**Kick-off: walk-behind glass vacuum lifter**

Plant-hire fleets want a battery-powered vacuum manipulator on wheels, so that one person on foot can fetch, carry and set heavy panes. Their customers are glaziers who use it for a week at a time. It must be easy to learn, refuse moves that would overload or tip it, and be repairable in a hire depot. We plan 120 a year, in the middle of the price range. Cost matters, but less than days off hire.

**Handling**
- 800 kg panes, close to the machine.
- 350 kg with the pane 1.7 m ahead of the front wheels, and 250 kg at 2.0 m.
- 350 kg with the pane's centre 4 m above the floor.
- Panes are collected standing in a rack or lying flat, and set upright. They must turn through a full circle in their own plane.
- The machine often can't stand square to the opening, so the pane must also go in at 45° to its line.
- The last sideways correction, 40 mm each way, is made without driving.

**Site**
- Unladen, it passes an opening 1.15 m wide and 2.1 m high.
- It weighs no more than 2,000 kg, for the customers' trailers.
- It travels at 3.5 km/h or more on firm floors, and works laden on slopes up to 3% in any direction.
- It works outdoors, in rain and building dust.
- It sets 20 panes on one charge, and recharges within 12 hours from 110 or 230 V.

**Safety**
- Vacuum holding follows EN 13155: two separate circuits, and twice the force needed to hold an upright pane.
- If the supply fails, the pane stays held and the operator is warned.

Processes and suppliers are open. Please come back with a layout, the load cases and an honest list of what falls short.

## Design

## What the pane asks of the machine

Tipping over the front wheels governs the layout. Three chart points cover the brief with some reserve:

- 800 kg at 1.09 m ahead of the front axle: 870 kg m
- 400 kg at 2.10 m: 840 kg m
- 310 kg at 2.49 m: 770 kg m

The boom's own weight moves forward as it extends, so the permitted pane moment falls. Reach below is measured from the tyre's front, 200 mm ahead of the axle.

## Narrow to travel, wide to lift

| Question | Taken | Alternative | Why it loses |
|---|---|---|---|
| Reach | two telescope stages, 800 + 750 mm | one stage with the same full reach, about 1,260 mm | With 650 mm overlap its mouth is 1.89 m from the pivot. Drawn in, the pane sits 0.3 m farther out, and 800 kg asks 1,100 kg m |
| Sideways stability | swing-out legs, jacks 2.26 m apart | fixed axle of that width | won't pass 1.15 m |
| Sideways correction | chassis slides on the front axle, ±50 mm | slide at the head | its weight rides at full reach and comes off the payload |
| Drive | one steered rear wheel | two driven front wheels | two motors on a sliding axle. The price of our choice is less grip when laden |
| Tilt over 130° | cylinder, rocker and links | cylinder of the same 285 mm stroke straight on a 157 mm lever | lever falls to 157 × cos 65° = 66 mm. Its 3.2 kN m leaves almost nothing over the pane's 3.0 for the frame's own weight; the links give 3.8 |
| Turning the pane | by hand, pins every 45° | hydraulic motor | more hoses through a turning joint |

The boom pivots 1,620 mm behind the front axle and 1,270 mm up. Six slabs beside the rear wheel weigh 410 kg. At 1.56 m behind the axle they give 640 kg m.

## Boom, head and legs

The boom tubes are 200 × 160, 160 × 120 and 120 × 80 mm, all with 8 mm walls. The inner one is worst with 800 kg drawn in: 7.85 kN × 1.03 m to the mouth pads is 8.1 kN m. On 86,000 mm³ that is 94 MPa before dead weight, against 355 MPa yield. Acetal pads guide the tubes, and shims set their play.

Each leg is a 100 × 60 × 12.5 mm tube. One jack may carry 20 kN, 695 mm from the root weld: 13.9 kN m on 66,200 mm³ is 210 MPa, a factor of 1.7. A 10 mm wall would bring it to about 1.5. The root weld goes through the full wall. Ribs across the chassis and a tie under the floor join both sides.

Eight 300 mm cups in two circuits hold 8 × 4.2 = 33.6 kN at −60 kPa. With friction of 0.5 that is 16.8 kN against a pane of 7.85 kN, a factor of 2.1. One circuit alone gives 1.07.

## Force at each axis

Cylinders are counted at 160 bar. Needs are for the pane alone unless stated.

| Axis | Needs | Has |
|---|---|---|
| Lift, level, 800 kg | 7.85 kN × 2.71 m = 21.3 kN m | 80 mm bore: 80.4 kN × 0.447 m = 36 kN m |
| Lift at 60°, 800 kg | 7.85 × 1.47 = 11.5 kN m | lever 0.294 m: 23.6 kN m |
| Telescope 1 / 2, 400 kg at full stroke and 25° | 1.7 kN of weight, with pad friction at 0.2 and the cylinders' push 154 mm above the tubes' axis: about 11 / 8 kN | 31 / 20 kN |
| Tilt, mid range | 7.85 × 0.464 = 3.6 kN m | 48.7 kN × 0.140 m = 6.8 kN m |
| Tilt, lower end | 3.0 kN m | 48.7 × 0.078 = 3.8 kN m |
| Side shift | 25.5 kN × 0.1 = 2.6 kN | 12 kN |
| Travel, 2,600 kg up 3% | (3% + 2% rolling) × 25.5 kN × 0.15 m = 191 N m | 140 N m steady, 350 N m briefly |

Steering, swing and rotation are moved by hand. The front hubs, steering and frame all turn on the same 30210 taper roller bearings.

## Made without tooling

At 120 a year no mould or press tool pays. Plate profiles, sawn tube and turned bar carry the design.

| Pieces | Material | Process and what it asks |
|---|---|---|
| Chassis, lugs, head, yoke | S355 | laser-cut flat plates, welded; bores reamed in line afterwards |
| Boom, leg and frame tubes | S355 | sawn and drilled |
| Ballast | S235 | flame-cut, generous clearance |
| Boxes, hose duct, chain trough | S235; box covers DC01 | laser-cut; folded where needed |
| Hood | DC01, 2 mm | laser-cut panels, flat or rolled to a single curve |
| Stub axles, hubs, spindle | S355 | turned, bearing seats finished to size |
| Pins and slide bars | hardened shaft steel | ground, chromed, tapped ends |
| Leg pins, kingpin | 42CrMo4 | quenched and tempered bar, for bending |
| Wear pads | acetal | sawn, faced to suit each tube set |

Shim rings take up the side play of welded forks. Cylinders, power pack, valve bank, wheel drive, tyres, cups, pumps, batteries and load limiter are bought.

## Getting oil and vacuum to a moving head

Two tilt hoses, two vacuum tubes and one sensor lead cross the boom pivot close to its axis. They then run in an energy chain beside the boom, which takes up the 1,550 mm stroke. Its links snap open from outside. The telescope cylinders have their own free hose loop. A rotary union feeds the cups, so the frame turns freely.

The limiter reads lift pressure, boom length and angle, slope, legs and vacuum. It keeps a dump valve open unless every lever in use asks for an allowed move. The vacuum valves keep their position without power, and the alarm has its own 9 V cell.

## Building and repairing it

Ballast goes on before the boom. Axle, steering, legs and the units under the hood follow. The boom is nested on a bench and pinned on, then come the tilt linkage, cup frame and hood. Most joint pins have a screwed washer at each end and come out sideways. The lift cylinder's foot pin comes out through a plugged hole in the right panel. Both wheels of each front pair come off outward over the hub.

## Against the brief

| Target | Verdict |
|---|---|
| 800 kg close in | lift met by the cylinder's force sums; tilt, with 3.8 kN m against the pane's 3.0 at its lower end, to be worked out again with the heavier head of steps 1 and 2; for the cups' hold see EN 13155 below; stability to be tested |
| 350 kg at 1.7 m, 250 kg at 2.0 m | chart allows 400 kg at 1.9 m and 310 kg at 2.29 m. Estimated tipping load at full reach is 490 kg with eight cups, and less with sixteen; to be tested |
| 350 kg at 4 m | height met: 4.5 m at the limiter's stop. Chart allows 400 kg with both jacks down; to be tested |
| Rack or flat, full turn, 45° entry | angles met: with the boom level the head points from 99° down to 31° up; swing ±90°. Close in, a flat pane must lie higher than the front wheels and hood, so 800 kg flat on the floor is missed |
| 40 mm sideways | met in travel on its wheels, 50 mm at the axle. If the braked rear wheel stays put, the pane also turns by up to 50 / 1,790 = 1.6°; to be tested. Missed where the legs are needed: the shift is locked while a jack bears, so it must be made before the jacks go down |
| Opening 1.15 × 2.1 m | met with eight cups: 1,028 mm over the hub caps; 1.89 m high with the frame turned upright and the boom 10° below level. To be worked out again with sixteen |
| 2,000 kg | estimated 1,800 kg for the pieces as drawn, ballast included. Hoses, cables and oil come on top, and steps 1 to 4 below add to that, so 200 kg are left for all of them; to be weighed |
| 3.5 km/h | met up to 400 kg with the boom drawn in and low: 4 km/h by gearing. Missed with heavier panes, which the limiter holds to 1 km/h |
| 3% slope, any direction | missed nose down at full reach on its wheels, where rear grip limits it to about 1° (1.7%). Climbing is missed too with panes above about 100 kg, which already take the drive's steady 140 N m: 800 kg ask 191 N m, so it suits only short ramps. Across the slope, 3% is 1.7°, and it is estimated to tip at 7° on its wheels; to be worked out again with sixteen cups, then tested |
| 20 panes a charge | 3.6 kWh in the batteries; to be tested |
| 12 h recharge | 150 Ah / 20 A = 7.5 h plus the final stage; to be tested |
| EN 13155 | two circuits, and 2.1 together at a friction of 0.5; wet glass to be tested. Where a site asks for factor 2 from each circuit alone, the limit is 428 kg. Building sites do, so 800 kg is missed there |
| Held and warned on supply failure | provided; to be tested |
| Rain and dust | sealed control box, hubs and slide bushes; to be tested. Isolator, wheel drive, tiller head, beacon, dump valve, key switch and push buttons stand outside the hood with no protection class named, so sealed ones have to be specified. The chart holds for wind up to 8 m/s; the buyer has to say whether that is enough |
| Refuses overload and tipping | provided for levers and travel; to be tested. Not shown for the head's swing and the jacks: they are worked by hand, so the limiter can only warn and stop the other moves. Whether the machine can then tip has to be worked out; if so, they need locks that the limiter releases |
| Easy to learn, depot repair | not shown; to be tried with glaziers and depot fitters |
| Middle price | not costed; to be priced with steps 1 to 4 before release |

A hazard and some trade-offs remain. The pane locks only every 45°, so the operator steadies it by hand between those positions, and one gripped off centre can run away and crush someone. With a pane, the legs must be out above 40° of boom, or above 25° with the head swung or on more than 2° of slope. The heavy leg tube, 157 m a year, probably has to be ordered from the mill.

The model that follows still lacks steps 1 to 4, and each of them holds up its release:

1. Fit 16 cups, eight to a circuit: 33.6 kN × 0.5 / 7.85 kN = 2.1 from each alone. Work out tilt, tipping and the opening again with the heavier head.
2. Put a self-locking worm gear with a hand crank on rotation and swing, sized for panes gripped off centre.
3. Add spring-applied brakes to the front wheels, which carry most of the laden weight, to hold 3% nose down. Their torque has to be worked out.
4. Choose a wheel drive of at least 206 N m steady, enough for a 2,000 kg machine with 800 kg up 3% if rolling takes no more than the assumed 2%, which has to be measured first; it costs more and draws more current.
5. Ask the buyer whether 800 kg panes may lie on trestles, panes above 400 kg travel at 1 km/h, the side shift come before the jacks, and work stop above 8 m/s of wind.

design.py (build123d, millimetres) builds the pieces and their assembly, and ends with product, the parts list, where each made piece names the folder of its shop programs. Its other words: bodies: what moves as one, the first standing still; joins: how the copies of a body hold; joints: a tree, each at 0 in the pose drawn; stops: copies that meet at the end of a range; loops: pins that close a linkage; rolls: how it runs on the floor; springs: their two ends; cables: drawn only; order: each copy with the way it comes from, and how far; show: about six seconds of the product at work; along: threaded on before the wire is fixed; carries: the load of its use; yearly: how many are made in a year; spec: the ratings, loads, sizes and flows of such a product; drives: what moves each axis; tools: tool points with their payload. Part 1 of 6:

FILE: design.py
"""Walk-behind glazing robot, 800 kg class: three-section boom, tilting head, eight vacuum cups."""

import math

from build123d import *

# x runs from the front axle to the rear; the left side is -y. A third number in an outline rounds that corner.


def polar(radius, degrees, about=(0, 0)):
    return (about[0] + radius * math.cos(math.radians(degrees)), about[1] + radius * math.sin(math.radians(degrees)))


# ---- Standard parts
PITCH = {3: 0.5, 4: 0.7, 6: 1, 8: 1.25, 10: 1.5, 12: 1.75, 16: 2, 20: 2.5, 24: 3}
CLEAR = {3: 3.2, 4: 4.5, 6: 6.6, 8: 9, 10: 11, 12: 13.5, 16: 17.5, 20: 22}
HEXAGON = {8: (13, 5.3, 6.8), 10: (16, 6.4, 8.4), 12: (18, 7.5, 10.8), 16: (24, 10, 14.8), 20: (30, 12.5, 18), 24: (36, 15, 21.5)}  # flats, head, nut
CAP_HEAD = {8: (13, 6), 10: (16, 8), 12: (18, 10), 16: (24, 14)}  # head, key
BUTTON_HEAD = {3: (5.7, 1.65, 2), 4: (7.6, 2.2, 2.5), 6: (10.5, 3.3, 4), 8: (14, 4.4, 5), 10: (17.5, 5.5, 6)}  # head, height, key
SHOULDER = {8: (6, 11, 13, 5.5, 4), 16: (12, 18, 24, 11, 8), 20: (16, 22, 30, 14, 10)}  # ISO 7379: thread, its length, head, height, key
SUNK_HEAD = 17.9  # ISO 10642 M8
NYLON_COLLAR = {8: (12.2, 9.2), 12: (16.9, 14.4)}  # ISO 7040: collar, height over all
WELD_NUT, DOG = (17, 8), (7, 5)  # M10: DIN 929 flats and height, DIN 561 point and its length
GAS_QUARTER, GAS_PITCH = 13.16, 1.337  # G 1/4
PANEL_THREAD, PANEL_HOLE = 22, 22.4  # IEC 60947-5-1 panel devices
GLAND, GLAND_PITCH, GLAND_THREAD, GLAND_FLATS, GLAND_H, GLAND_BORE = 16, 1.5, 8, 19, 23, 8.1  # cable gland M16 x 1.5, closed on 8 mm
PLAY = 0.05  # running fits; it comes off the shaft
LEAD = 1  # lead-in chamfer

# ---- Chassis
BODY_HALF, PANEL_T = 380, 10
FLOOR_Z, FLOOR_T = 150, 12
FLOOR_TOP = FLOOR_Z + FLOOR_T
BAY_FRONT, FLOOR_END, NOSE_X, TAIL_X = 243, 1363, -125, 1885
WEB_Y, WEB_T, WEB_TOP = 184, 16, 400
WEB_OUT = WEB_Y + WEB_T
DECK_X, DECK_Z, DECK_T, DECK_HALF = 1404, 550, 20, 192
DECK_TOP = DECK_Z + DECK_T
ARCH_Z, NOSE_TOP = 365, 255
WEB = [(NOSE_X, FLOOR_Z), (BAY_FRONT, FLOOR_Z), (BAY_FRONT, FLOOR_TOP), (DECK_X + WEB_T + 10, FLOOR_TOP), (1590, ARCH_Z, 150), (TAIL_X, ARCH_Z, 15),
       (TAIL_X, DECK_Z), (1250, DECK_Z, 40), (1100, WEB_TOP, 60), (130, WEB_TOP, 60), (NOSE_X, NOSE_TOP)]
BAY_BACK_X, BAY_LEAN, BAY_T = 1263, 11.7, 6
BAY_WIDE = BODY_HALF - PANEL_T - WEB_OUT
PANEL_NOSE, PANEL_STEP, TOE_Z = 229, 305, 208
INLET_AT, EARTH_AT, CABLE_HOLE = (85, 490), (35, 490), (130, 80, 60)  # in the bay's back and the bulkhead
ACCESS_HOLE = 60  # reamer, lift pin and driver go in through the right panel and the webs
PACK_AT, PACK_PITCH = (1131, 474), 82  # two M10 on 82: the foot of a mini power pack
BALLAST_T, BALLAST_SLABS, BALLAST_TOP = 60, 3, 565
BALLAST = [(1277, 212, 8), (1450, 212, 30), (1585, ARCH_Z, 150), (TAIL_X, ARCH_Z, 8), (TAIL_X, BALLAST_TOP, 8), (1351, BALLAST_TOP, 8)]
BALLAST_BOLTS = [(1540, 468), (1838, 468)]

# ---- Hood: a rolled crown, a sloping shoulder and a skirt each side
HOOD_T, HOOD_TOP, HOOD_R, HOOD_SLOPE = 2, 765, 1600, 31
HOOD_NOSE, HOOD_CREST, HOOD_END = -130, 1080, 1376
HOOD_SEAM, HOOD_TILT, SEAM_GAP, SEAM_DROP = 215, 17, 0.33, 2.4
SKIRT_DEEP, SKIRT_SCREWS, SKIRT_SCREW_DROP = 28, (282, 1010, 1351), 19
NOSE_SIDE_Z = 268
HOOD_SLOT_X, HOOD_SLOT = 1050, 130
BEACON_AT, BEACON_D, BEACON_H = (1110, 140), 105, 90

# ---- Pedestal and boom: u along the boom, v across it, from the main pin
PIVOT, BOOM_ANGLE = (1620, 1270), 54
CHEEK_Y, CHEEK_T = 60, 16
PEDESTAL = [(1085, FLOOR_TOP), (DECK_X, FLOOR_TOP), (DECK_X, DECK_TOP), (1553, DECK_TOP), (1730, 1323, 95), (1539, 1367, 95), (1310, 370, 60), (1085, 370, 60)]
PEDESTAL_LEAN, PEDESTAL_WEB, PEDESTAL_WEBS = 13, 540, [(1445, 900), (1603, 880)]
BOSS_D, BOSS_L, MAIN_PIN, MAIN_BUSH = 75, 40, 50, 55
SIDE_PLAY, MAIN_SHIM, BOSS_SHIM, LINK_SHIM, LEG_SHIM = 0.5, (50, 62, 2), (35, 45, 1), (30, 42, 1), (35, 45, 1.5)  # DIN 988 rings, chosen at assembly for each welded fork
BOOM_V, BOOM_WALL, BOOM_CORNER = 192, 8, 12
OUTER, MIDDLE, INNER = (200, 160, -20, 1450), (160, 120, 800, 2390), (120, 80, 1700, 3195)  # deep, wide, tail, mouth
STROKE_1, STROKE_2 = 800, 750
OUTER_SIDE, MIDDLE_SIDE = OUTER[1] / 2, MIDDLE[1] / 2
OUTER_LOW, MIDDLE_TOP = BOOM_V - OUTER[0] / 2, BOOM_V + MIDDLE[0] / 2
PLATE_T = 12
HEEL = [(258, 300), (258, 100), (120, 45, 60), (15, -248, 96), (-178, 190, 60), (-60, 324, 200)]
HEEL_RING, TOOLING_HOLE, TOOLING_AT = 136, 6.6, [(-55, 0), (55, 0)]  # cheek and ring are screwed down here for boring
RAM_V, RAM_Y = 346, 29  # the two telescope cylinders lie side by side
ROD_PIN_U, SLING_PIN = 411, (408, 425)
TELESCOPE_LUG = [(490, 258), (495, 305), (447, 478, 40), (360, 470, 40), (312, 318, 30), (268, 300), (268, 258)]
LIFT_FOOT, LIFT_EYE, LIFT_PIN = (1150, 300), (447, -9), 35
LUG_PAD = (320, 590)
LIFT_LUG = [(335, OUTER_LOW - PLATE_T), (447, -92, 48), (575, OUTER_LOW - PLATE_T)]
MOUTH_PLATE = [(1205, 75, 5), (1350, 75, 20), (1375, 48, 20), (1428, 48, 20), (1450, 85, 10), (1450, 290, 5), (1205, 290, 5)]
MOUTH_HOLE, MOUTH_HOLE_AT = 12, (1392, 68)
COLLAR_PLATE = [(2258, 88, 5), (2390, 88, 10), (2390, 296, 10), (2340, 296, 8), (2340, 390, 8), (2300, 390, 15), (2258, 300, 20)]  # cut back for the spanner on the nose nut
STRAP, BRACKET_U, BRACKET_T, BRACKET_FOOT, BRACKET_TOP = 124, 2320, 20, MIDDLE_TOP + PLATE_T, 388
DUCT_U, DUCT_V, DUCT_DEEP, DUCT_T, DUCT_LIP, DUCT_NOTCHES = (262, 1200), (58, 182), 45, 3, 14, [(252, 500), (830, 1010)]
GUIDE, GUIDE_GROMMET, PEDESTAL_GUIDE, HEEL_GUIDE = (64, 44), (44, 38), (1656, 1140, 118), (110, 200, 52)  # eyes at the hinge: wide and standing off; hole and bore; place and heading
SENSOR_BASE, SENSOR_PITCH, SENSOR_FOOT, SENSOR_H, SENSOR_NOZZLE, HAND_HOLE = (120, 76), 100, 4, 50, 16, (76, 60)  # length and angle sensor, over a hand hole in the tail plate
WIRE_Y, WIRE_LUG, WIRE_EYE = (INNER[1] - BOOM_WALL) / 2, (130, 30, 6), 118  # its wire runs inside the boom, to a lug on the inner tube's tail
PAD_L, PAD_W, PAD_STOCK, PAD_T, PAD_PITCH, PAD_SINK, PAD_SINK_D = 110, 56, 12, 10.7, 80, 2, 20  # each set is faced to suit its tubes, from 9 to 12
SHIM_T = 1  # under each pad, chosen to leave 0.3 of play
COLLAR_WASHER = (10.5, 30, 2.5)  # ISO 7093: the bolts' ends stay 4 under the pads' sliding face
MOUTH_PAD_BACK, TAIL_PAD_IN, PAD_HOLE = 62, 62, 10.5

# ---- Energy chain on the right of the boom: it rolls in a trough on the outer boom, and a carrier on the head pushes it
CHAIN, CHAIN_INSIDE, CHAIN_R, CHAIN_PITCH, CHAIN_LINKS = (74, 34), (58, 24), 60, 45, 24  # wide and high
CHAIN_SLEEVE, CHAIN_TONGUE, TONGUE_T, CHAIN_SCREWS = 25, 65, 4, [(x, y) for x in (37, 57) for y in (-22, 22)]  # its two end brackets
TROUGH, DIVIDER_Y, CHAIN_FIXED_U = (106, 70), 100, 1100  # the lines reach the chain in a lane between the boom and the divider
TROUGH_FLOOR, LANE_Y = DUCT_V[0] + DUCT_T, (OUTER_SIDE + DUCT_T + DIVIDER_Y) / 2
TROUGH_DIVIDER = [(DUCT_U[0], TROUGH_FLOOR), (1130, TROUGH_FLOOR), (1130, 140, 15), (560, 220, 100), (DUCT_U[0], 220, 15)]
CARRIER, CARRIER_U, CARRIER_LAP, CARRIER_LUG, CARRIER_PITCH = (30, 70, 3, 5), (1905, 2790), 150, (86, 40, 20), 56
CARRIER_V, CARRIER_Y = TROUGH_FLOOR + CHAIN[1] / 2 + 2 * CHAIN_R, 96  # its arm passes 4 off the mouth plate, between the heads of the two bolts
CHAIN_Y = CARRIER_Y + PLATE_T + CARRIER[1] / 2

# ---- Head
HEAD_U, HEAD_Y, HEAD_BACK_T, HEAD_LOW, HEAD_BACK_TOP, HEAD_FLOOR = 3188, 76, 20, 95, 300, 250
TILT_PIN, ROCKER_PIN, ROCKER_TIP, LINK_END, TRUNNION, HEAD_ROD_U = (3642, 137), (3418, 180), (3410, 445), (3665, 265), (3205, 458), 3260
HEAD_CHEEK = [(HEAD_U, 86, 5), (3790, 86, 51), (3400, 378, 20), (3215, 378, 15), (HEAD_U, 330)]
TRUNNION_PLATE = [(3220, 290), (3400, 290), (3400, 357), (3205, 530, 44), (3150, 440, 40), (3220, 375, 20)]
BIG_PIN, BIG_BUSH, BIG_BUSH_L, SMALL_PIN, SMALL_BUSH = 35, 39, 30, 30, 34
LINK_BOSS_D, LEVER_Y, LEVER_T, LINK_Y, LINK_T, LINK_WIDE, LINK_BOW, TIE_D = 60, 16, 20, 37.5, 18, 62, 62, 25
WASHER_D, MAIN_WASHER_D, WASHER_T, PIN_TAP = 46, 62, 8, 20
TUBE_GUIDE, TUBE_GROMMET, TUBE_GUIDE_AT = (40, 20), (24, 18), (3565, 165, -35)  # the vacuum tubes' eye on the right cheek
LEAD_GROMMET, HEAD_LEAD_AT = (16, 10), (225, 58)  # hole and bore, where the swing switch's lead passes the head's back
# a along the frame's axis and b across it, from the tilt pin
TILT, FRAME_B = -4, 35
YOKE_A, YOKE_T, YOKE_HALF, YOKE_B = 55, 16, 72, (-80, 100)
SWING_A, ARM_T, ARM_R, EAR_T, SWING_INDEX, THRUST_WASHER = 145, 20, 73.5, 15, 52, (32, 54, 1.5)
EAR_B = LINK_Y + LINK_T - EAR_T
ARM_B = EAR_B - THRUST_WASHER[2] - LINK_SHIM[2] - 0.3 - ARM_T
EAR = [(YOKE_A + YOKE_T - SWING_A, -55), (42, -42, 40), (42, YOKE_HALF, 25), (YOKE_A + YOKE_T - SWING_A, YOKE_HALF)]
FLANGE_A, FLANGE_T, FLANGE_D, TURN_INDEX = 281, 20, 230, 97
# Spring lock of the rotation, along z from the plate that its housing stands on
INDEX_PIN, INDEX_HOLE, INDEX_STEM, INDEX_NOSE, INDEX_SHOULDER, INDEX_TRAVEL, INDEX_TAP = 20, 20.5, 11, 32, 13, 17, 12
INDEX_HOUSING, INDEX_SPRING = (30, 56), (15, 1.4, 35, 45)  # outside and length; spring: outside, wire, fitted, free
SWING_PIN_L = 125  # the swing is locked by a pin through both ears and both arm plates
SWING_FLAG, SWING_FLAG_R, SWING_SWITCH_B = (20, 6), 70, 40  # a switch in the yoke's base sees a flag between the arm plates only while the head is straight

# ---- Cup frame
TUBE, TUBE_WALL, TUBE_CORNER, SLEEVE, SLEEVE_L = 50, 4, 6, 60, 70
FRAME_A, FRAME_PLATE, FRAME_PLATE_T = 318, (490, 348), 15
RAIL_B, BAR_PITCH, BAR_HALF, CUP_B, VALVE_B = 155, 440, 465, 345, 265
CUP_D, CUP_DISC, CUP_STEM, STEM_HOLE, CUP_GAP, CUP_SPRING = 300, 140, 20, 20.2, 40, (34, 3.5, 38, 50)  # spring: outside, wire, fitted, free
CUP_TRAVEL, CUP_STOP, VALVE_SCREWS, VALVE_FOOT, DOG_HOLE = 10, (26, 20.5), 28, 3, 7.5
BAR_HOLE, MEMBER_HOLE = 10, 14  # across the tubes
SPRING_SEAT = CUP_GAP - CUP_SPRING[2]

# ---- Hubs: all on taper roller bearings 30210
JOURNAL, SEAT, BEARING_T, BEARING_LAND, COLLAR, SEAL_W = 50, 90, 21.75, 80, 70, 10
SEAT_FIT = 0.015  # the cups are pressed into N7 bores; the cones slide on g6 seats, so that the nut sets the play
CAP_GRIP = 0.05  # pressed-in caps are sold 0.2 over their seat
NUT_THREAD, NUT_RELIEF, NUT_T, UNDERCUT = 45, 42.4, 10, (49.4, 3)
CONE_CORNER = 1.5  # radius between the cone's bore and its back face, ISO 355
HUB_D, HUB_FLANGE, HUB_L, HUB_SPIGOT, HUB_FLANGE_T, HUB_CONES, HUB_CIRCLE = 110, 168, 90, 10, 16, (12, 82), 140

# ---- Front axle, with the side shift
TYRE_D, TYRE_W, RIM_SEAT, RIM_D, RIM_T, TYRES_Y = 400, 100, 202, 232, 8, (334, 450)
AXLE_Z = TYRE_D / 2
SHIFT, SLIDE_X, AXLE_PLATE_Y, AXLE_PLATE_T, AXLE_PLATE, BAR_END, SHIFT_BOLT = 50, 70, 255, 25, (230, 100), 40, 37
SLIDE_BOSS_L, WIPER = 60, (60, 7)  # a wiper at each end of each bush
STUB_Y, WHEEL_HUB_L, WHEEL_CONES, WHEEL_FLANGE_T = 258, 166, (12, 148), 16
WHEEL_HUB_Y = TYRES_Y[0] - RIM_T / 2 - WHEEL_FLANGE_T
WHEEL_STUD, SPACER, SPACER_L = (155, 36, 15), (25, 13), TYRES_Y[1] - TYRES_Y[0] - RIM_T  # stud: length, nut end, hub end; six sleeves part the twin wheels
BAR_TAP, STUB_TAP, BAR_WASHER = 33, 24, (50, 10)

# ---- Steering, drive and tiller
STEER_X, STEER_ANGLE, DRIVE_D, DRIVE_W = 1790, -35, 300, 125
FORK_T, FORK_HALF, CROWN_Z, FORK_NOSE, STEER_STOP_Y, STEER_STOP = 20, 85, 500, (170, 15), 158, 20
DRIVE_HALF, DRIVE_NECK, DRIVE_BOLT, DRIVE_SHIM = 80, 60, (68, 45), (166, 28, 2)  # shims of 1 to 3 take up what the welded fork is off
FORK_Y = DRIVE_HALF + DRIVE_SHIM[2]
BLOCK, BLOCK_Z, BLOCK_H, KING_END, KEY = 70, 660, 50, 40, (12, 8, 40, 5)  # DIN 6885 key: wide, high, long, sunk
KING_ROOT, KING_FILLET = 49, 2  # drive and brake bend the kingpin both ways, so its undercut is a relieved fillet
KING_CAP = (122, 20, 5)  # keeps rain out of the steering hub: outside, high, wall
TILLER_PIVOT, TILLER_LEAN, TILLER_RANGE, TILLER, TILLER_TAIL, TILLER_L = (112, 690), 9.5, 60, (40, 60, 3, 5), 25, 560
TILLER_LUG = [(-30, 665), (70, 665, 20), (160, 612, 15), (200, 612, 15), (202, 702, 20), (120, 782, 20), (75, 782, 20), (30, 705, 20), (-30, 705)]
LUG_T, TILLER_PIN, SLEEVE_D, STOP_D, STOP_L, HEAD_SCREWS = 10, 16, 25, 12, 90, (515, 545)
STRUT_FOOT, STRUT_S, STRUT_L, STRUT_BOSS, TILLER_CABLE = (178, 635), 227, 285, 20, (20, 130)
TILLER_SWITCH, SWITCH_D, SWITCH_L, SWITCH_CAP, SWITCH_GAP = 58, 12, 45, 4, 2.5  # M12 x 1, so far from the pivot that it sees the tube from 10 to 50 degrees

# ---- Stabilisers
LEG_PIVOT, LEG_Z, LEG, JACK_X, LEG_SWING, LEG_LOCK, LOCK_HOLE = (300, 421), 130, (60, 100, 12.5, 16), 785, 115, 65, 16.5  # hot-finished tube
LEG_ROOT, LEG_EYE, LEG_ROOT_H, LEG_PIN, LEG_BRACKET_T, JACK_BLOCK = 90, 38, 120, 35, 16, 80  # one leg alone bears the laden front, 20 kN
LEG_WELD_LAND = 2  # the tube's end at the root is bevelled at 45 degrees down to this land, and the weld fills the bevel
LEG_RIB_X, LEG_RIB, LEG_RIB_T = 295, 100, 16  # the ribs that lead its moment into the chassis and across to the other leg
LEG_PIN_L, LOCK_PIN = LEG_ROOT_H + 2 * (SIDE_PLAY + LEG_SHIM[2] + LEG_BRACKET_T), (16, 170)
LEG_LOW = LEG_Z + (LEG[1] - LEG_PIN_L) / 2
LEG_BRACKET = [(-71, -41), (100, -41), (100, 30, 15), (-10, 90, 20), (-71, 90, 20)]
JACK_THREAD, JACK_FOOT_Z, JACK_FOOT, JACK_TOP, KNOB_D, KNOB_H, JACK_FLATS = 24, 100, (80, 18), 372, 55, 20, 19
JACK_KEY = 12  # the knob runs a free jack; a hexagon key in the spindle's top sets it and backs it off
LEG_SWITCH, SHORT_SWITCH_L, LEG_LEAD_AT = (70, 33), 30, (272, 288)  # a switch in the upper bracket sees this spot of the root over the last 4 degrees of its swing
STRAIN_AT, STRAIN_SENSOR, STRAIN_PITCH = (200, 22), (70, 20, 8), 50  # a strain sensor on the leg's inner face tells that its jack bears

# ---- Valve box and control box on the pedestal
BOX_X, BOX_Z, BOX_HALF, BOX_H, BOX_FACE, BOX_T, LID_T = 1533, 913, 134, 302, 250, 2, 3
BOX_BRACKET_T, BOX_BRACKET_BEND, BOX_FLANGE, BOX_SCREW, BOX_BOLT = 6, 8, 60, (42, 110), (43, 45)
BOX_FLOOR_T, DRIP_EDGE, FOAM_T, FOAM_SQUEEZE, FOAM_IN = 5, 6, 3, 1, 3  # the control box is closed: lid and floor stand out, with a foam seal on each
BOX_BACK, COVER_H = CHEEK_Y + CHEEK_T + BOX_BRACKET_T, BOX_H - 2 * (FOAM_T - FOAM_SQUEEZE)
COVER_SCREW = BOX_FACE - CHEEK_Y - CHEEK_T - BOX_SCREW[0]
BANK, LEVER_PITCH, LEVER_OUT, LEVER_THROW, BANK_PORTS, PORT_L = (205, 110, 110), 35, 96, 14, (22, 58), 12
BOARD, BOARD_T, BOARD_HOLES, BOARD_DROP, STANDOFF = (220, 120), 2, (70, 55), 45, 10
BOARD_POST_AT = [(x * BOARD_HOLES[0], y * BOARD_HOLES[1]) for x in (-1.5, -0.5, 0.5, 1.5) for y in (-1, 1)]
TERMINAL_ROW, TERMINAL_PITCH, TERMINAL_H = 45, 5.08, 12  # coded sockets along the board's lower and upper edge: the middle of each, and its poles
LOWER_TERMINALS = {"supply": (-97, 2), "right pump": (-66, 5), "right valve": (-31, 6), "left pump": (4, 5), "left valve": (39, 6), "drive": (80, 4)}
UPPER_TERMINALS = {"limiter": (-86, 5), "left stop": (-57, 4), "right stop": (-31, 4), "key": (-10, 2), "release 1": (16, 6), "release 2": (52, 6), "attach": (78, 2), "alarm": (94, 2)}
BOX_GLANDS = {**{name: (-x, 80) for name, (x, _) in LOWER_TERMINALS.items()}, "limiter": (86, 115), "left stop": (50, 115)}
VALVE_DEVICES = {"left stop": (62, 32), "left gauge": (92, 138), "right gauge": (92, 84)}
CONTROL_DEVICES = {"right stop": (58, 136), "key": (0, 136), "release 1": (112, 136), "release 2": (-112, 136), "attach": (-58, 136), "alarm": (-85, 76)}

# ---- Units under the hood: x, y and half the pitch of their two screws
BATTERY, BATTERY_X, BATTERY_GAP, BATTERY_BOLT, CLAMP = (485, 172, 240), 788, 12, 100, (280, 90, 10)
BATTERY_ROD, BATTERY_STOP, BATTERY_PLAY = 275, 45, 6  # the cases stand 6 clear of stops and webs
PACKER, DIVIDER, PACKER_Z = (140, 30, 8), (140, 30, 16), 25  # foam strips round and between the cases take up that play, above the welds
TANKS, PUMPS = [(459, y, 142) for y in (-285, 285)], [(725, y, 95) for y in (-285, 285)]
CONTROLLER, CONTACTOR, FUSE, ISOLATOR = (965, 285, 105), (1170, 245, 48), (1170, 330, 65), (1480, 138, 48)
LIMITER, FUSE_BLOCK, HORN = (1160, -130, 72), (1140, 130, 50), (400, 0, 52)
FLOOR_UNITS = [*TANKS, *PUMPS, CONTROLLER, CONTACTOR, FUSE, LIMITER, FUSE_BLOCK, HORN]
FOOT_T, TANK_D, TANK_L, TANK_PORT_Z, TANK_PORTS = 6, 120, 244, 140, (-72, -22, 35)
PRESSURE_PORTS = [(66, -30, z) for z in (110, 150)]  # piston side and rod side, in the lift cylinder's valve block


# ======== Sketch and feature helpers

UP = (0, 0, 1)
ON_FLOOR = (Align.CENTER, Align.CENTER, Align.MIN)
HANGING = (Align.CENTER, Align.CENTER, Align.MAX)


def outline(points):
    with BuildSketch() as sketch:
        Polygon(*[p[:2] for p in points], align=None)
        for x, y, *radius in points:
            if radius:
                fillet(sketch.vertices().sort_by_distance((x, y, 0))[0], radius[0])
    return sketch.sketch


def stepped(steps, way):
    """One side of a turned section from steps (diameter, from, to), its free corners chamfered. way is 1 outside, -1 in a bore."""
    points = []
    for k, (d, start, end) in enumerate(steps):
        before, after = (steps[j][0] if 0 <= j < len(steps) else None for j in (k - 1, k + 1))
        for z, inward, other in ((start, 1, before), (end, -1, after)):
            free = other is None or way > 0 and d - other > 2 * LEAD
            corner = [(d / 2 - way * LEAD, z), (d / 2, z + inward * LEAD)] if free else [(d / 2, z)]
            points += corner[::inward]
    return points


def section(outside, bore=None):
    """The half section of a turned piece, to revolve about z."""
    inner = stepped(bore, -1) if bore else [(0, outside[0][1]), (0, outside[-1][2])]
    return Plane.XZ * outline(stepped(outside, 1) + inner[::-1])


def tapped(d, depth):
    """The half section of a blind tapped hole that goes down from z = 0, with its countersink and the drill's point."""
    core, floor = (d - PITCH[d]) / 2, depth + 3 * PITCH[d]
    return Plane.XZ * outline([(0, 0), (d / 2 + 0.5, 0), (d / 2, -0.5), (d / 2, -depth), (core, -depth), (core, -floor), (0, -floor - core * math.tan(math.radians(20)))])


def box_section(wide, high, wall, corner):
    with BuildSketch() as sketch:
        RectangleRounded(wide, high, corner)
        RectangleRounded(wide - 2 * wall, high - 2 * wall, corner - wall, mode=Mode.SUBTRACT)
    return sketch.sketch


def channel(half, high, t, radius):
    """A U of sheet in the xz plane: its back on z = 0, half wide outside."""
    inner = half - t
    return Plane.XZ * outline([(-half, high), (-half, 0, radius + t), (half, 0, radius + t), (half, high), (inner, high), (inner, t, radius), (-inner, t, radius), (-inner, high)])


def hood_depth(x):
    """How far the hood's crown lies under its crest at x."""
    run = min(max(HOOD_CREST - x, 0), HOOD_R * math.sin(math.radians(HOOD_SLOPE)))
    return HOOD_R - math.sqrt(HOOD_R ** 2 - run ** 2) + max(HOOD_CREST - x - run, 0) * math.tan(math.radians(HOOD_SLOPE))


def shoulder_z(x, y):
    """The height of the shoulder's outer skin."""
    return HOOD_TOP - (y - HOOD_SEAM) * math.tan(math.radians(HOOD_TILT)) - hood_depth(x) / math.cos(math.radians(HOOD_TILT))


def under_hood(y, drop, start, end):
    """Edges that follow the shoulder at y, drop under its skin, from x = start to end."""
    knee = HOOD_CREST - HOOD_R * math.sin(math.radians(HOOD_SLOPE))
    p = [(x, shoulder_z(x, y) - drop) for x in (start, *(knee + (HOOD_CREST - knee) * k / 4 for k in range(5)), end)]
    with BuildLine() as edge:
        Line(p[0], p[1])
        ThreePointArc(p[1:4])
        ThreePointArc(p[3:6])
        Line(p[5], p[6])
    return edge.line, p[0], p[-1]


def hood_skin(y0, y1):
    """The rolled surface that crown and shoulders share, its crest on z = 0."""
    knee = polar(HOOD_R, 90 + HOOD_SLOPE, (HOOD_CREST, -HOOD_R))
    with BuildLine(Plane.XZ.offset(-y0)) as profile:
        Line((HOOD_END, 0), (HOOD_CREST, 0))
        RadiusArc((HOOD_CREST, 0), knee, -HOOD_R)
        Line(knee, (HOOD_NOSE, -hood_depth(HOOD_NOSE)))
    return Shell.extrude(profile.wire(), (0, y1 - y0, 0))


def half_space(x0, x1, y, lean, side):
    """A block on one side of the plane through (y, z = 0) that leans by lean degrees about x."""
    return Pos((x0 + x1) / 2, y, 0) * Rot(lean, 0, 0) * Pos(0, side * 500, 0) * Solid.make_box(x1 - x0, 1000, 2000, Plane(((x0 - x1) / 2, -500, -1000)))


def skirt_screws():
    return [(x, shoulder_z(x, BODY_HALF) - SKIRT_SCREW_DROP) for x in SKIRT_SCREWS]


def foot_holes(*units):
    return [(x + side * half, y) for x, y, half in units for side in (-1, 1)]


def bay_back_x(z):
    return BAY_BACK_X + (z - FLOOR_TOP) * math.tan(math.radians(BAY_LEAN))


def tiller_point(along, behind=0, lowered=0):
    """A point beside the tiller's axis, in the plane of its lugs."""
    angle = 90 - TILLER_LEAN - lowered
    return polar(behind, angle - 90, polar(along, angle, TILLER_PIVOT))


FLOOR_TAPS = foot_holes(*FLOOR_UNITS, (BATTERY_X, 0, BATTERY_BOLT))
TILLER_STOPS = [tiller_point(65, -(TILLER[0] + STOP_D) / 2), tiller_point(60, (TILLER[0] + STOP_D) / 2, TILLER_RANGE)]
SWITCH_AT = tiller_point(TILLER_SWITCH, lowered=TILLER_RANGE / 2)
LEG_STOP = polar(LEG_EYE + STOP_D / 2, LEG_SWING + 90, polar(40, LEG_SWING))
LEG_SWITCH_AT = polar(LEG_SWITCH[1], LEG_SWING + 90, polar(LEG_SWITCH[0], LEG_SWING))
STRAIN_SEAT = Plane((STRAIN_AT[0], -LEG[0] / 2, STRAIN_AT[1]), (1, 0, 0), (0, -1, 0)).location
STRAIN_SCREWS = [STRAIN_SEAT * Pos(side * STRAIN_PITCH / 2, 0) for side in (-1, 1)]
TROUGH_TAPS = [(CHAIN_Y + y - OUTER_SIDE - TROUGH[0] / 2, CHAIN_FIXED_U + x - sum(DUCT_U) / 2) for x, y in CHAIN_SCREWS]
CARRIER_TAPS = [(x - CHAIN_SLEEVE, CARRIER[0] / 2, y) for x, y in CHAIN_SCREWS]
HUB_BOLTS = [polar(HUB_CIRCLE / 2, 15 + 60 * k) for k in range(6)]
STEER_STOPS = [(STEER_X + FORK_NOSE[1] + STEER_STOP / 2, side * STEER_STOP_Y) for side in (-1, 1)]
LINK_SPAN, ROCKER_SPAN = math.dist(ROCKER_TIP, LINK_END), math.dist(ROCKER_PIN, ROCKER_TIP)
YOKE_EYE = polar(math.dist(LINK_END, TILT_PIN), math.degrees(math.atan2(LINK_END[1] - TILT_PIN[1], LINK_END[0] - TILT_PIN[0])) - TILT)
LIFT_TOP = polar(LIFT_EYE[1], 90 - BOOM_ANGLE, polar(LIFT_EYE[0], 180 - BOOM_ANGLE, PIVOT))


# ======== Chassis

def make_floor():
    half, tongue = BODY_HALF - PANEL_T, DECK_X + WEB_T + 10
    with BuildPart() as floor:
        extrude(outline([(BAY_FRONT, -half), (FLOOR_END, -half), (FLOOR_END, -WEB_OUT - 10, 10), (tongue, -WEB_OUT - 10, 10), (tongue, WEB_OUT + 10, 10),
                         (FLOOR_END, WEB_OUT + 10, 10), (FLOOR_END, half), (BAY_FRONT, half)]), FLOOR_T, UP)
        with Locations(*FLOOR_TAPS):
            Hole(8 / 2)
        with Locations((1320, 0), (1320, -130), (1320, 130)):  # drains
            Hole(15)
    return floor.part


def make_chassis_web():
    with BuildPart() as web:
        extrude(outline(WEB), WEB_T, UP)
        with Locations((-SLIDE_X, AXLE_Z), (SLIDE_X, AXLE_Z)):
            Hole(BOSS_D / 2 + 0.15)
        with Locations((0, AXLE_Z)):  # the shift rod passes
            Hole(15)
        with Locations((0, AXLE_Z - SHIFT_BOLT), (0, AXLE_Z + SHIFT_BOLT)):
            Hole(8 / 2)
        with Locations(*BALLAST_BOLTS):
            Hole(CLEAR[20] / 2)
        with Locations(LIFT_FOOT):
            Hole(ACCESS_HOLE / 2)
    return web.part


def make_nose_plate():
    with BuildPart() as plate:
        Box(2 * WEB_Y, NOSE_TOP - FLOOR_Z, PANEL_T, align=ON_FLOOR)
    return plate.part


def make_rear_bulkhead():
    with BuildPart() as plate:
        Box(2 * WEB_Y, DECK_Z - FLOOR_TOP, WEB_T, align=ON_FLOOR)
        with Locations(CABLE_HOLE[:2]):  # the traction cables pass
            Hole(CABLE_HOLE[2] / 2)
    return plate.part


def make_deck():
    with BuildPart() as deck:
        extrude(outline([(DECK_X, -DECK_HALF), (TAIL_X, -DECK_HALF, 10), (TAIL_X, DECK_HALF, 10), (DECK_X, DECK_HALF)]), DECK_T, UP)
        with Locations((STEER_X, 0)):
            Hole(HUB_D / 2 + 0.25)
            with Locations(*HUB_BOLTS):
                Hole(12 / 2)
        with Locations(*STEER_STOPS):
            Hole(STEER_STOP / 2 + 0.15)
        with Locations(*foot_holes(ISOLATOR)):
            Hole(8 / 2)
    return deck.part


def make_steering_stop():
    with BuildPart() as stop:
        Cylinder(STEER_STOP / 2, DECK_TOP - CROWN_Z, align=ON_FLOOR)
    return stop.part


def make_side_panel():
    top, front, rear = under_hood(BODY_HALF, 7, BAY_FRONT, HOOD_END)
    with BuildPart() as panel:
        with BuildSketch():
            with BuildLine():
                add(top)
                Polyline(front, (BAY_FRONT, PANEL_STEP), (PANEL_NOSE, PANEL_STEP), (PANEL_NOSE, LEG_LOW), (400, LEG_LOW), (430, FLOOR_Z), (FLOOR_END, FLOOR_Z),
                         (FLOOR_END + 30, FLOOR_Z + 25), (FLOOR_END - 20, TOE_Z), (bay_back_x(TOE_Z), TOE_Z), rear)
            make_face()
        extrude(amount=PANEL_T, dir=UP)
        with Locations(*skirt_screws()):
            Hole(6 / 2)
        with Locations(PACK_AT), GridLocations(PACK_PITCH, 1, 2, 1):
            Hole(CLEAR[10] / 2)
        with Locations(LEG_LEAD_AT):  # a gland for the stabiliser's two leads
            Hole(GLAND / 2)
    return panel.part


def make_access_panel():
    """The right side panel."""
    with BuildPart() as panel:
        add(make_side_panel())
        with Locations(LIFT_FOOT):
            Hole(ACCESS_HOLE / 2)
    return panel.part


def make_bay_front():
    high = [shoulder_z(BAY_FRONT, y) - 6 - FLOOR_TOP for y in (WEB_OUT, WEB_OUT + BAY_WIDE)]
    with BuildPart() as plate:
        extrude(outline([(0, 0), (BAY_WIDE, 0), (BAY_WIDE, high[1]), (0, high[0])]), BAY_T, UP)
    return plate.part


def make_bay_back():
    high = [(min(shoulder_z(HOOD_END, y), HOOD_TOP - 5) - 8 - FLOOR_TOP) / math.cos(math.radians(BAY_LEAN)) for y in (WEB_OUT, WEB_OUT + BAY_WIDE)]
    with BuildPart() as plate:
        extrude(outline([(0, 0), (BAY_WIDE, 0), (BAY_WIDE, high[1]), (30, high[0]), (0, high[0])]), BAY_T, UP)
        with Locations(INLET_AT):  # the mains inlet on the right, a vent on the left
            Hole(PANEL_HOLE / 2)
        with Locations(EARTH_AT):
            Hole(6 / 2)
    return plate.part


def make_pedestal_cheek():
    with BuildPart() as cheek:
        extrude(outline(PEDESTAL), CHEEK_T, UP)
        with Locations(PIVOT):
            Hole(BOSS_D / 2 + 0.15)
        with Locations(LIFT_FOOT):
            Hole(LIFT_PIN / 2)
        with Locations((BOX_X, BOX_Z + BOX_BOLT[1])), GridLocations(2 * BOX_BOLT[0], 1, 2, 1):
            Hole(10 / 2)
    return cheek.part


def make_pedestal_web():
    with BuildPart() as web:
        Box(2 * CHEEK_Y, PEDESTAL_WEB, PANEL_T, align=ON_FLOOR)
    return web.part


def make_pivot_boss():
    with BuildPart() as boss:
        revolve(section([(BOSS_D, 0, BOSS_L)], [(MAIN_BUSH, 0, BOSS_L)]), Axis.Z)
    return boss.part


def make_slide_boss():
    (seat, deep), length = WIPER, SLIDE_BOSS_L
    with BuildPart() as boss:
        revolve(section([(BOSS_D, 0, length)], [(seat, 0, deep), (MAIN_BUSH, deep, length - deep), (seat, length - deep, length)]), Axis.Z)
    return boss.part


def make_ballast_slab():
    with BuildPart() as slab:
        extrude(outline(BALLAST), BALLAST_T, UP)
        with Locations(*BALLAST_BOLTS):
            Hole(CLEAR[20] / 2)
    return slab.part


def make_battery_clamp():
    with BuildPart() as clamp:
        with BuildSketch():
            RectangleRounded(CLAMP[0], CLAMP[1], 10)
        extrude(amount=CLAMP[2])
        with GridLocations(2 * BATTERY_BOLT, 1, 2, 1):
            Hole(CLEAR[8] / 2)
    return clamp.part


def make_battery_stop():
    with BuildPart() as stop:
        Box(2 * WEB_Y - 20, BATTERY_STOP, PLATE_T, align=(Align.CENTER, Align.MIN, Align.MIN))
    return stop.part


# ======== Hood

def crown_skin():
    mitres = [half_space(HOOD_NOSE - 1, HOOD_END + 1, side * (HOOD_SEAM - SEAM_GAP), -side * HOOD_TILT / 2, side) for side in (-1, 1)]
    return hood_skin(-HOOD_SEAM - 5, HOOD_SEAM + 5).cut(*mitres)


def shoulder_skin():
    """The right shoulder, laid level about its seam."""
    wide = [(y + HOOD_T - HOOD_SEAM) / math.cos(math.radians(HOOD_TILT)) for y in (BODY_HALF, WEB_OUT)]
    return hood_skin(-5, 300).cut(half_space(HOOD_NOSE - 1, HOOD_END + 1, SEAM_GAP, HOOD_TILT / 2, -1),
                                  half_space(HOOD_NOSE - 1, HOOD_END + 1, wide[0], HOOD_TILT, 1),
                                  half_space(HOOD_NOSE - 1, BAY_FRONT - 3, wide[1], HOOD_TILT, 1))


def rolled(skin):
    """Sheet under a skin, its edges square to it."""
    skin = Shell(skin.faces())
    return Solid.thicken(skin, -HOOD_T * math.copysign(1, skin.faces()[0].normal_at().Z))


def make_hood_crown():
    with BuildPart() as crown:
        add(rolled(crown_skin()))
        with BuildSketch():
            with Locations((HOOD_SLOT_X, 0)):
                SlotOverall(2 * (HOOD_END - HOOD_SLOT_X), HOOD_SLOT, align=(Align.MIN, Align.CENTER))
            with Locations(BEACON_AT):
                Circle(CLEAR[12] / 2)
        extrude(amount=-10, mode=Mode.SUBTRACT)
    return crown.part


def make_right_shoulder():
    with BuildPart() as shoulder:
        add(rolled(shoulder_skin()))
    return shoulder.part


def make_left_shoulder():
    with BuildPart() as shoulder:
        add(make_right_shoulder())
        mirror(about=Plane.XZ, mode=Mode.REPLACE)
    return shoulder.part


def make_hood_skirt():
    top, a, b = under_hood(BODY_HALF + HOOD_T, SEAM_DROP, BAY_FRONT - 3, HOOD_END)
    low, c, d = under_hood(BODY_HALF + HOOD_T, SKIRT_DEEP, BAY_FRONT - 3, HOOD_END)
    with BuildPart() as skirt:
        with BuildSketch():
            with BuildLine():
                add([top, low])
                Line(a, c)
                Line(b, d)
            make_face()
        extrude(amount=HOOD_T, dir=UP)
        with Locations(*skirt_screws()):
            Hole(CLEAR[6] / 2)
    return skirt.part


def make_nose_side():
    front, rear = HOOD_NOSE + 2, BAY_FRONT - 4
    with BuildPart() as side:
        extrude(outline([(front, NOSE_SIDE_Z), (rear, NOSE_SIDE_Z), *[(x, shoulder_z(x, WEB_OUT + HOOD_T) - SEAM_DROP) for x in (rear, front)]]), HOOD_T, UP)
    return side.part


# ======== Boxes on the pedestal

def make_box_bracket():
    with BuildPart() as bracket:
        extrude(channel(BOX_HALF, BOX_FLANGE, BOX_BRACKET_T, BOX_BRACKET_BEND), BOX_H / 2, both=True)
        with Locations((0, BOX_BOLT[1])), GridLocations(2 * BOX_BOLT[0], 1, 2, 1):
            Hole(CLEAR[10] / 2)
        with Locations((0, -BOARD_DROP)), Locations(*BOARD_POST_AT):
            Hole(3 / 2)
        with Locations(*[Location((0, side * BOX_SCREW[1], BOX_SCREW[0]), (0, 90, 0)) for side in (-1, 1)]):
            Cylinder(6 / 2, 3 * BOX_HALF, mode=Mode.SUBTRACT)
    return bracket.part


def make_box_cover():
    with BuildPart() as cover:
        extrude(channel(BOX_HALF + BOX_T, BOX_FACE - BOX_BACK, BOX_T, BOX_T), COVER_H / 2, both=True)
        with Locations(*[Location((0, side * BOX_SCREW[1], COVER_SCREW), (0, 90, 0)) for side in (-1, 1)]):
            Cylinder(CLEAR[6] / 2, 3 * BOX_HALF, mode=Mode.SUBTRACT)
    return cover.part


def lid_outline(over=0):
    half, deep = BOX_HALF + BOX_T + over, BOX_FACE - BOX_BACK + over
    return outline([(-half, -BOX_BRACKET_T), (half, -BOX_BRACKET_T), (half, deep, 4 + over), (-half, deep, 4 + over)])


def make_valve_lid():
    with BuildPart() as lid:
        extrude(lid_outline(), LID_T, UP)
        with BuildSketch():
            with Locations((0, LEVER_OUT)), GridLocations(LEVER_PITCH, 1, 4, 1):
                SlotOverall(60, 24, rotation=90)
        extrude(amount=LID_T, mode=Mode.SUBTRACT)
        with Locations(*VALVE_DEVICES.values()):
            Hole(PANEL_HOLE / 2)
    return lid.part


def make_control_lid():
    with BuildPart() as lid:
        extrude(lid_outline(DRIP_EDGE), LID_T, UP)
        with Locations(*CONTROL_DEVICES.values()):
            Hole(PANEL_HOLE / 2)
    return lid.part


def make_box_floor():
    with BuildPart() as floor:
        extrude(lid_outline(DRIP_EDGE), BOX_FLOOR_T, UP)
        with Locations(*BOX_GLANDS.values()):
            Hole(GLAND / 2)
    return floor.part


def make_box_seal():
    half, deep, inner = BOX_HALF + BOX_T + DRIP_EDGE, BOX_FACE - BOX_BACK + DRIP_EDGE, BOX_FACE - BOX_BACK - BOX_T - FOAM_IN
    with BuildPart() as seal:
        extrude(outline([(-half, 0), (-BOX_HALF, 0), (-BOX_HALF, inner, 4), (BOX_HALF, inner, 4), (BOX_HALF, 0), (half, 0), (half, deep, 4 + DRIP_EDGE), (-half, deep, 4 + DRIP_EDGE)]), FOAM_T, UP)
    return seal.part


# ======== Front axle

def make_slide_bar():
    end = AXLE_PLATE_Y + AXLE_PLATE_T - 1
    with BuildPart() as bar:
        revolve(section([(BAR_END - PLAY, -end, -AXLE_PLATE_Y), (MAIN_PIN - PLAY, -AXLE_PLATE_Y, AXLE_PLATE_Y), (BAR_END - PLAY, AXLE_PLATE_Y, end)]), Axis.Z)
        for turn in (0, 180):
            revolve(Rot(turn, 0, 0) * Pos(0, 0, end) * tapped(16, BAR_TAP), Axis.Z, mode=Mode.SUBTRACT)
    return bar.part


def make_bar_washer():
    with BuildPart() as washer:
        Cylinder(BAR_WASHER[0] / 2, BAR_WASHER[1], align=ON_FLOOR)
        Hole(CLEAR[16] / 2)
    return washer.part


def make_axle_plate():
    with BuildPart() as plate:
        with BuildSketch():
            RectangleRounded(*AXLE_PLATE, 30)
        extrude(amount=AXLE_PLATE_T)
        with GridLocations(2 * SLIDE_X, 1, 2, 1):
            Hole(BAR_END / 2)
        Hole(JOURNAL / 2)
    return plate.part


def journal(spigot, first, last, thread, undercut=UNDERCUT):
    """The steps of a shaft for two bearings 30210: welded spigot, seal collar, grinding undercut, seats up to last, thread M45 x 1.5."""
    return [(JOURNAL - PLAY, 0, spigot), (COLLAR, spigot, first), (undercut[0], first, first + undercut[1]), (JOURNAL - SEAT_FIT, first + undercut[1], last - 5),
            (NUT_RELIEF, last - 5, last - 1), (NUT_THREAD, last - 1, last + thread)]


STUB = journal(AXLE_PLATE_Y + AXLE_PLATE_T - STUB_Y, *[WHEEL_HUB_Y - STUB_Y + z for z in WHEEL_CONES], 14)
STEER_HUB_Z, TURN_HUB_A = DECK_TOP - HUB_SPIGOT, FRAME_A - HUB_SPIGOT
KINGPIN = [*journal(FORK_T, *[STEER_HUB_Z - CROWN_Z + z for z in HUB_CONES], BLOCK_Z - STEER_HUB_Z - HUB_CONES[1], (KING_ROOT + 2 * KING_FILLET, KING_FILLET)),
           (KING_END - PLAY, BLOCK_Z - CROWN_Z, BLOCK_Z + BLOCK_H - 1 - CROWN_Z)]
SPINDLE = journal(FLANGE_T, *[TURN_HUB_A - FLANGE_A + z for z in HUB_CONES], 14)
KEY_Z = BLOCK_Z + BLOCK_H / 2 - CROWN_Z
# The rotary union slips into spindle and hub: a pin turns its stem, four screws hold its housing, and both tubes come through the spindle to its barbs
UNION_BORE, UNION_SLIP, UNION_STEM, UNION_PIN, UNION_BARB, UNION_FLANGE, UNION_OUTLET = 25, 0.2, 20, (4, 17, 8), (5.5, 36), 6, (44, 28)
UNION_SCREWS, UNION_TAP = [polar(50, 45 + 90 * k) for k in range(4)], 12

def make_stub_axle():
    with BuildPart() as stub:
        revolve(section(STUB), Axis.Z)
        revolve(Rot(180, 0, 0) * tapped(16, STUB_TAP), Axis.Z, mode=Mode.SUBTRACT)  # takes the shift rod
    return stub.part


def bearing_bore(length, cones):
    first, last = cones[0] + BEARING_T, cones[1] - BEARING_T
    return [(SEAT - 2 * SEAT_FIT, 0, first), (BEARING_LAND, first, last), (SEAT - 2 * SEAT_FIT, last, length)]


def make_wheel_hub():
    """Both wheels go on over the barrel, from outside."""
    with BuildPart() as hub:
        revolve(section([(HUB_FLANGE, 0, WHEEL_FLANGE_T), (HUB_D, WHEEL_FLANGE_T, WHEEL_HUB_L)], bearing_bore(WHEEL_HUB_L, WHEEL_CONES)), Axis.Z)
        with Locations(*HUB_BOLTS):
            Hole(12 / 2)
    return hub.part


def make_wheel_spacer():
    with BuildPart() as spacer:
        revolve(section([(SPACER[0], 0, SPACER_L)]), Axis.Z)
        Hole(SPACER[1] / 2)
    return spacer.part


# ======== Steering and tiller

def make_bearing_hub():
    top = HUB_SPIGOT + HUB_FLANGE_T
    with BuildPart() as hub:
        revolve(section([(HUB_D, 0, HUB_SPIGOT), (HUB_FLANGE, HUB_SPIGOT, top), (HUB_D, top, HUB_L)], bearing_bore(HUB_L, HUB_CONES)), Axis.Z)
        with Locations(*HUB_BOLTS):
            Hole(CLEAR[12] / 2)
        for at in UNION_SCREWS:
            revolve(Pos(*at, HUB_L) * tapped(4, UNION_TAP), Axis((*at, 0), UP), mode=Mode.SUBTRACT)
    return hub.part


def make_kingpin():
    shoulder = KINGPIN[1][2]
    with BuildPart() as pin:
        revolve(section(KINGPIN), Axis.Z)
        with Locations((0, 0, shoulder + KING_FILLET)):
            Torus(KING_ROOT / 2 + KING_FILLET, KING_FILLET, mode=Mode.SUBTRACT)
        revolve(Pos(0, 0, KINGPIN[-1][2]) * tapped(8, PIN_TAP), Axis.Z, mode=Mode.SUBTRACT)
        with BuildSketch(Plane.YZ.offset(KING_END / 2 - KEY[3])):
            with Locations((0, KEY_Z)):
                SlotOverall(KEY[2], KEY[0], rotation=90)
        extrude(amount=KEY[1], mode=Mode.SUBTRACT)
    return pin.part


def make_fork_crown():
    half, (nose, tip) = FORK_Y + FORK_T, FORK_NOSE
    with BuildPart() as crown:
        extrude(outline([(FORK_HALF, -half), (FORK_HALF, half), (-FORK_HALF, half), (-FORK_HALF, tip, 20), (-nose, tip), (-nose, -tip), (-FORK_HALF, -tip, 20), (-FORK_HALF, -half)]), FORK_T, UP)
        Hole(JOURNAL / 2)
    return crown.part


def make_fork_leg():
    high = CROWN_Z - DRIVE_D / 2
    with BuildPart() as leg:
        extrude(outline([(-FORK_HALF, high), (-FORK_HALF, 10, 40), (-50, -40, 10), (50, -40, 10), (FORK_HALF, 10, 40), (FORK_HALF, high)]), FORK_T, UP)
        with BuildSketch():
            with Locations((0, -DRIVE_NECK)):
                SlotCenterToCenter(2 * DRIVE_NECK, DRIVE_NECK + 1, rotation=90)
        extrude(amount=FORK_T, mode=Mode.SUBTRACT)
        with Locations((0, DRIVE_BOLT[1])), GridLocations(2 * DRIVE_BOLT[0], 1, 2, 1):
            Hole(CLEAR[12] / 2)
    return leg.part


def make_drive_shim():
    with BuildPart() as shim:
        Box(*DRIVE_SHIM, align=ON_FLOOR)
        with GridLocations(2 * DRIVE_BOLT[0], 1, 2, 1):
            Hole(CLEAR[12] / 2)
    return shim.part


KEYWAY_TO = KING_END / 2 + KEY[1] - KEY[3] + 0.3


def make_tiller_block():
    with BuildPart() as block:
        Box(BLOCK, BLOCK, BLOCK_H, align=ON_FLOOR)
        Hole(KING_END / 2)
        Box(KEYWAY_TO, KEY[0], BLOCK_H, align=(Align.MIN, Align.CENTER, Align.MIN), mode=Mode.SUBTRACT)
    return block.part


def make_kingpin_cap():
    d, high, wall = KING_CAP
    with BuildPart() as cap:
        revolve(section([(d, 0, high)], [(d - 2 * wall, 0, high - wall), (NUT_THREAD + 4, high - wall, high)]), Axis.Z)
    return cap.part


def make_tiller_lug():
    with BuildPart() as lug:
        extrude(outline(TILLER_LUG), LUG_T, UP)
        with Locations(TILLER_PIVOT):
            Hole(TILLER_PIN / 2)
        with Locations(*TILLER_STOPS):
            Hole(STOP_D / 2 + 0.1)
        with Locations(STRUT_FOOT):
            Hole(6 / 2)
        with Locations(SWITCH_AT):
            Hole(SWITCH_D / 2)
    return lug.part


def make_stop_pin():
    with BuildPart() as pin:
        Cylinder(STOP_D / 2, STOP_L)
    return pin.part


def make_tiller_tube():
    with BuildPart() as tube:
        extrude(Plane.XY.offset(-TILLER_TAIL) * box_section(*TILLER), TILLER_TAIL + TILLER_L)
        Cylinder(SLEEVE_D / 2, 2 * TILLER[1], rotation=(90, 0, 0), mode=Mode.SUBTRACT)
        with Locations(*[Location((TILLER[0] / 2, 0, z), (0, 90, 0)) for z in HEAD_SCREWS]):
            Hole(CLEAR[8] / 2, 2 * TILLER[2])
        with Locations(Location((-TILLER[0] / 2, 0, TILLER_CABLE[1]), (0, 90, 0))):  # the tiller cable leaves here
            Hole(TILLER_CABLE[0] / 2, 2 * TILLER[2])
    return tube.part


def make_tiller_sleeve():
    half = BLOCK / 2 - 0.5
    with BuildPart() as sleeve:
        revolve(section([(SLEEVE_D - 2 * PLAY, -half, half)], [(TILLER_PIN, -half, half)]), Axis.Z)
    return sleeve.part


def make_strut_boss():
    with BuildPart() as boss:
        revolve(section([(STRUT_BOSS, 0, BLOCK / 2 + LUG_T - TILLER[1] / 2)]), Axis.Z)
        Hole(6 / 2)
    return boss.part


# ======== Stabilisers

def make_leg_bracket():
    with BuildPart() as bracket:
        extrude(outline(LEG_BRACKET), LEG_BRACKET_T, UP)
        Hole(LEG_PIN / 2)
        with Locations(polar(LEG_LOCK, 0), polar(LEG_LOCK, LEG_SWING)):
            Hole(LOCK_HOLE / 2)
        with Locations(LEG_STOP):
            Hole(STOP_D / 2 + 0.1)
        with Locations(LEG_SWITCH_AT):  # for the leg's switch
            Hole(SWITCH_D / 2)
    return bracket.part


def make_leg_stop():
    with BuildPart() as stop:
        Cylinder(STOP_D / 2, LEG_PIN_L)
    return stop.part


def make_leg_rib():
    with BuildPart() as rib:
        Box(BAY_WIDE, LEG_RIB, LEG_RIB_T, align=ON_FLOOR)
    return rib.part


def make_cross_rib():
    """Stands between the webs, in line with the leg ribs"""
    with BuildPart() as rib:
        Box(2 * WEB_Y, LEG_RIB, LEG_RIB_T, align=ON_FLOOR)
    return rib.part


def make_leg_tie():
    with BuildPart() as tie:
        Box(2 * (BODY_HALF - PANEL_T), FLOOR_Z - LEG_LOW, LEG_RIB_T, align=ON_FLOOR)
    return tie.part


def make_leg_root():
    with BuildPart() as root:
        with BuildSketch():
            Circle(LEG_EYE)
            Rectangle(LEG_ROOT, 2 * LEG_EYE, align=(Align.MIN, Align.CENTER))
        extrude(amount=LEG_ROOT_H)
        Hole(LEG_PIN / 2)
        with Locations((LEG_LOCK, 0)):
            Hole(LOCK_HOLE / 2)
    return root.part


def make_leg_tube():
    with BuildPart() as tube:
        extrude(Plane.YZ.offset(LEG_ROOT) * box_section(*LEG), JACK_X - JACK_BLOCK / 2 - LEG_ROOT)
        chamfer(tube.faces().sort_by(Axis.X)[0].outer_wire().edges(), LEG[2] - LEG_WELD_LAND)
        with Locations(*STRAIN_SCREWS):
            Hole(6 / 2, LEG[2] + 1)
    return tube.part


def make_jack_block():
    with BuildPart() as block:
        Box(JACK_BLOCK, JACK_BLOCK, LEG[1])
        Hole(JACK_THREAD / 2)
    return block.part


def make_jack_knob():
    with BuildPart() as knob:
        revolve(section([(KNOB_D, 0, KNOB_H)]), Axis.Z)
        Hole(JACK_THREAD / 2)
        with Locations(Location((0, 0, KNOB_H / 2), (0, 90, 0))):
            Cylinder(8 / 2, KNOB_D, align=ON_FLOOR, mode=Mode.SUBTRACT)
    return knob.part


# ======== Pins

def make_pin(d, length):
    """A ground pin, tapped at both ends for its washers."""
    with BuildPart() as pin:
        revolve(section([(d - PLAY, -length / 2, length / 2)]), Axis.Z)
        for turn in (0, 180):
            revolve(Rot(turn, 0, 0) * Pos(0, 0, length / 2) * tapped(8, PIN_TAP), Axis.Z, mode=Mode.SUBTRACT)
    return pin.part


MAIN_PIN_L, LIFT_PIN_L, HEAD_PIN_L, LINK_PIN_L = 2 * (OUTER_SIDE + CHEEK_T + PLATE_T), 2 * (CHEEK_Y + CHEEK_T), 2 * (HEAD_Y + CHEEK_T), 2 * (LINK_Y + LINK_T)


def make_main_pin():
    return make_pin(MAIN_PIN, MAIN_PIN_L)


def make_lift_pin():
    return make_pin(LIFT_PIN, LIFT_PIN_L)


def make_head_pin():
    return make_pin(BIG_PIN, HEAD_PIN_L)


def make_cross_pin():
    return make_pin(SMALL_PIN, HEAD_PIN_L)
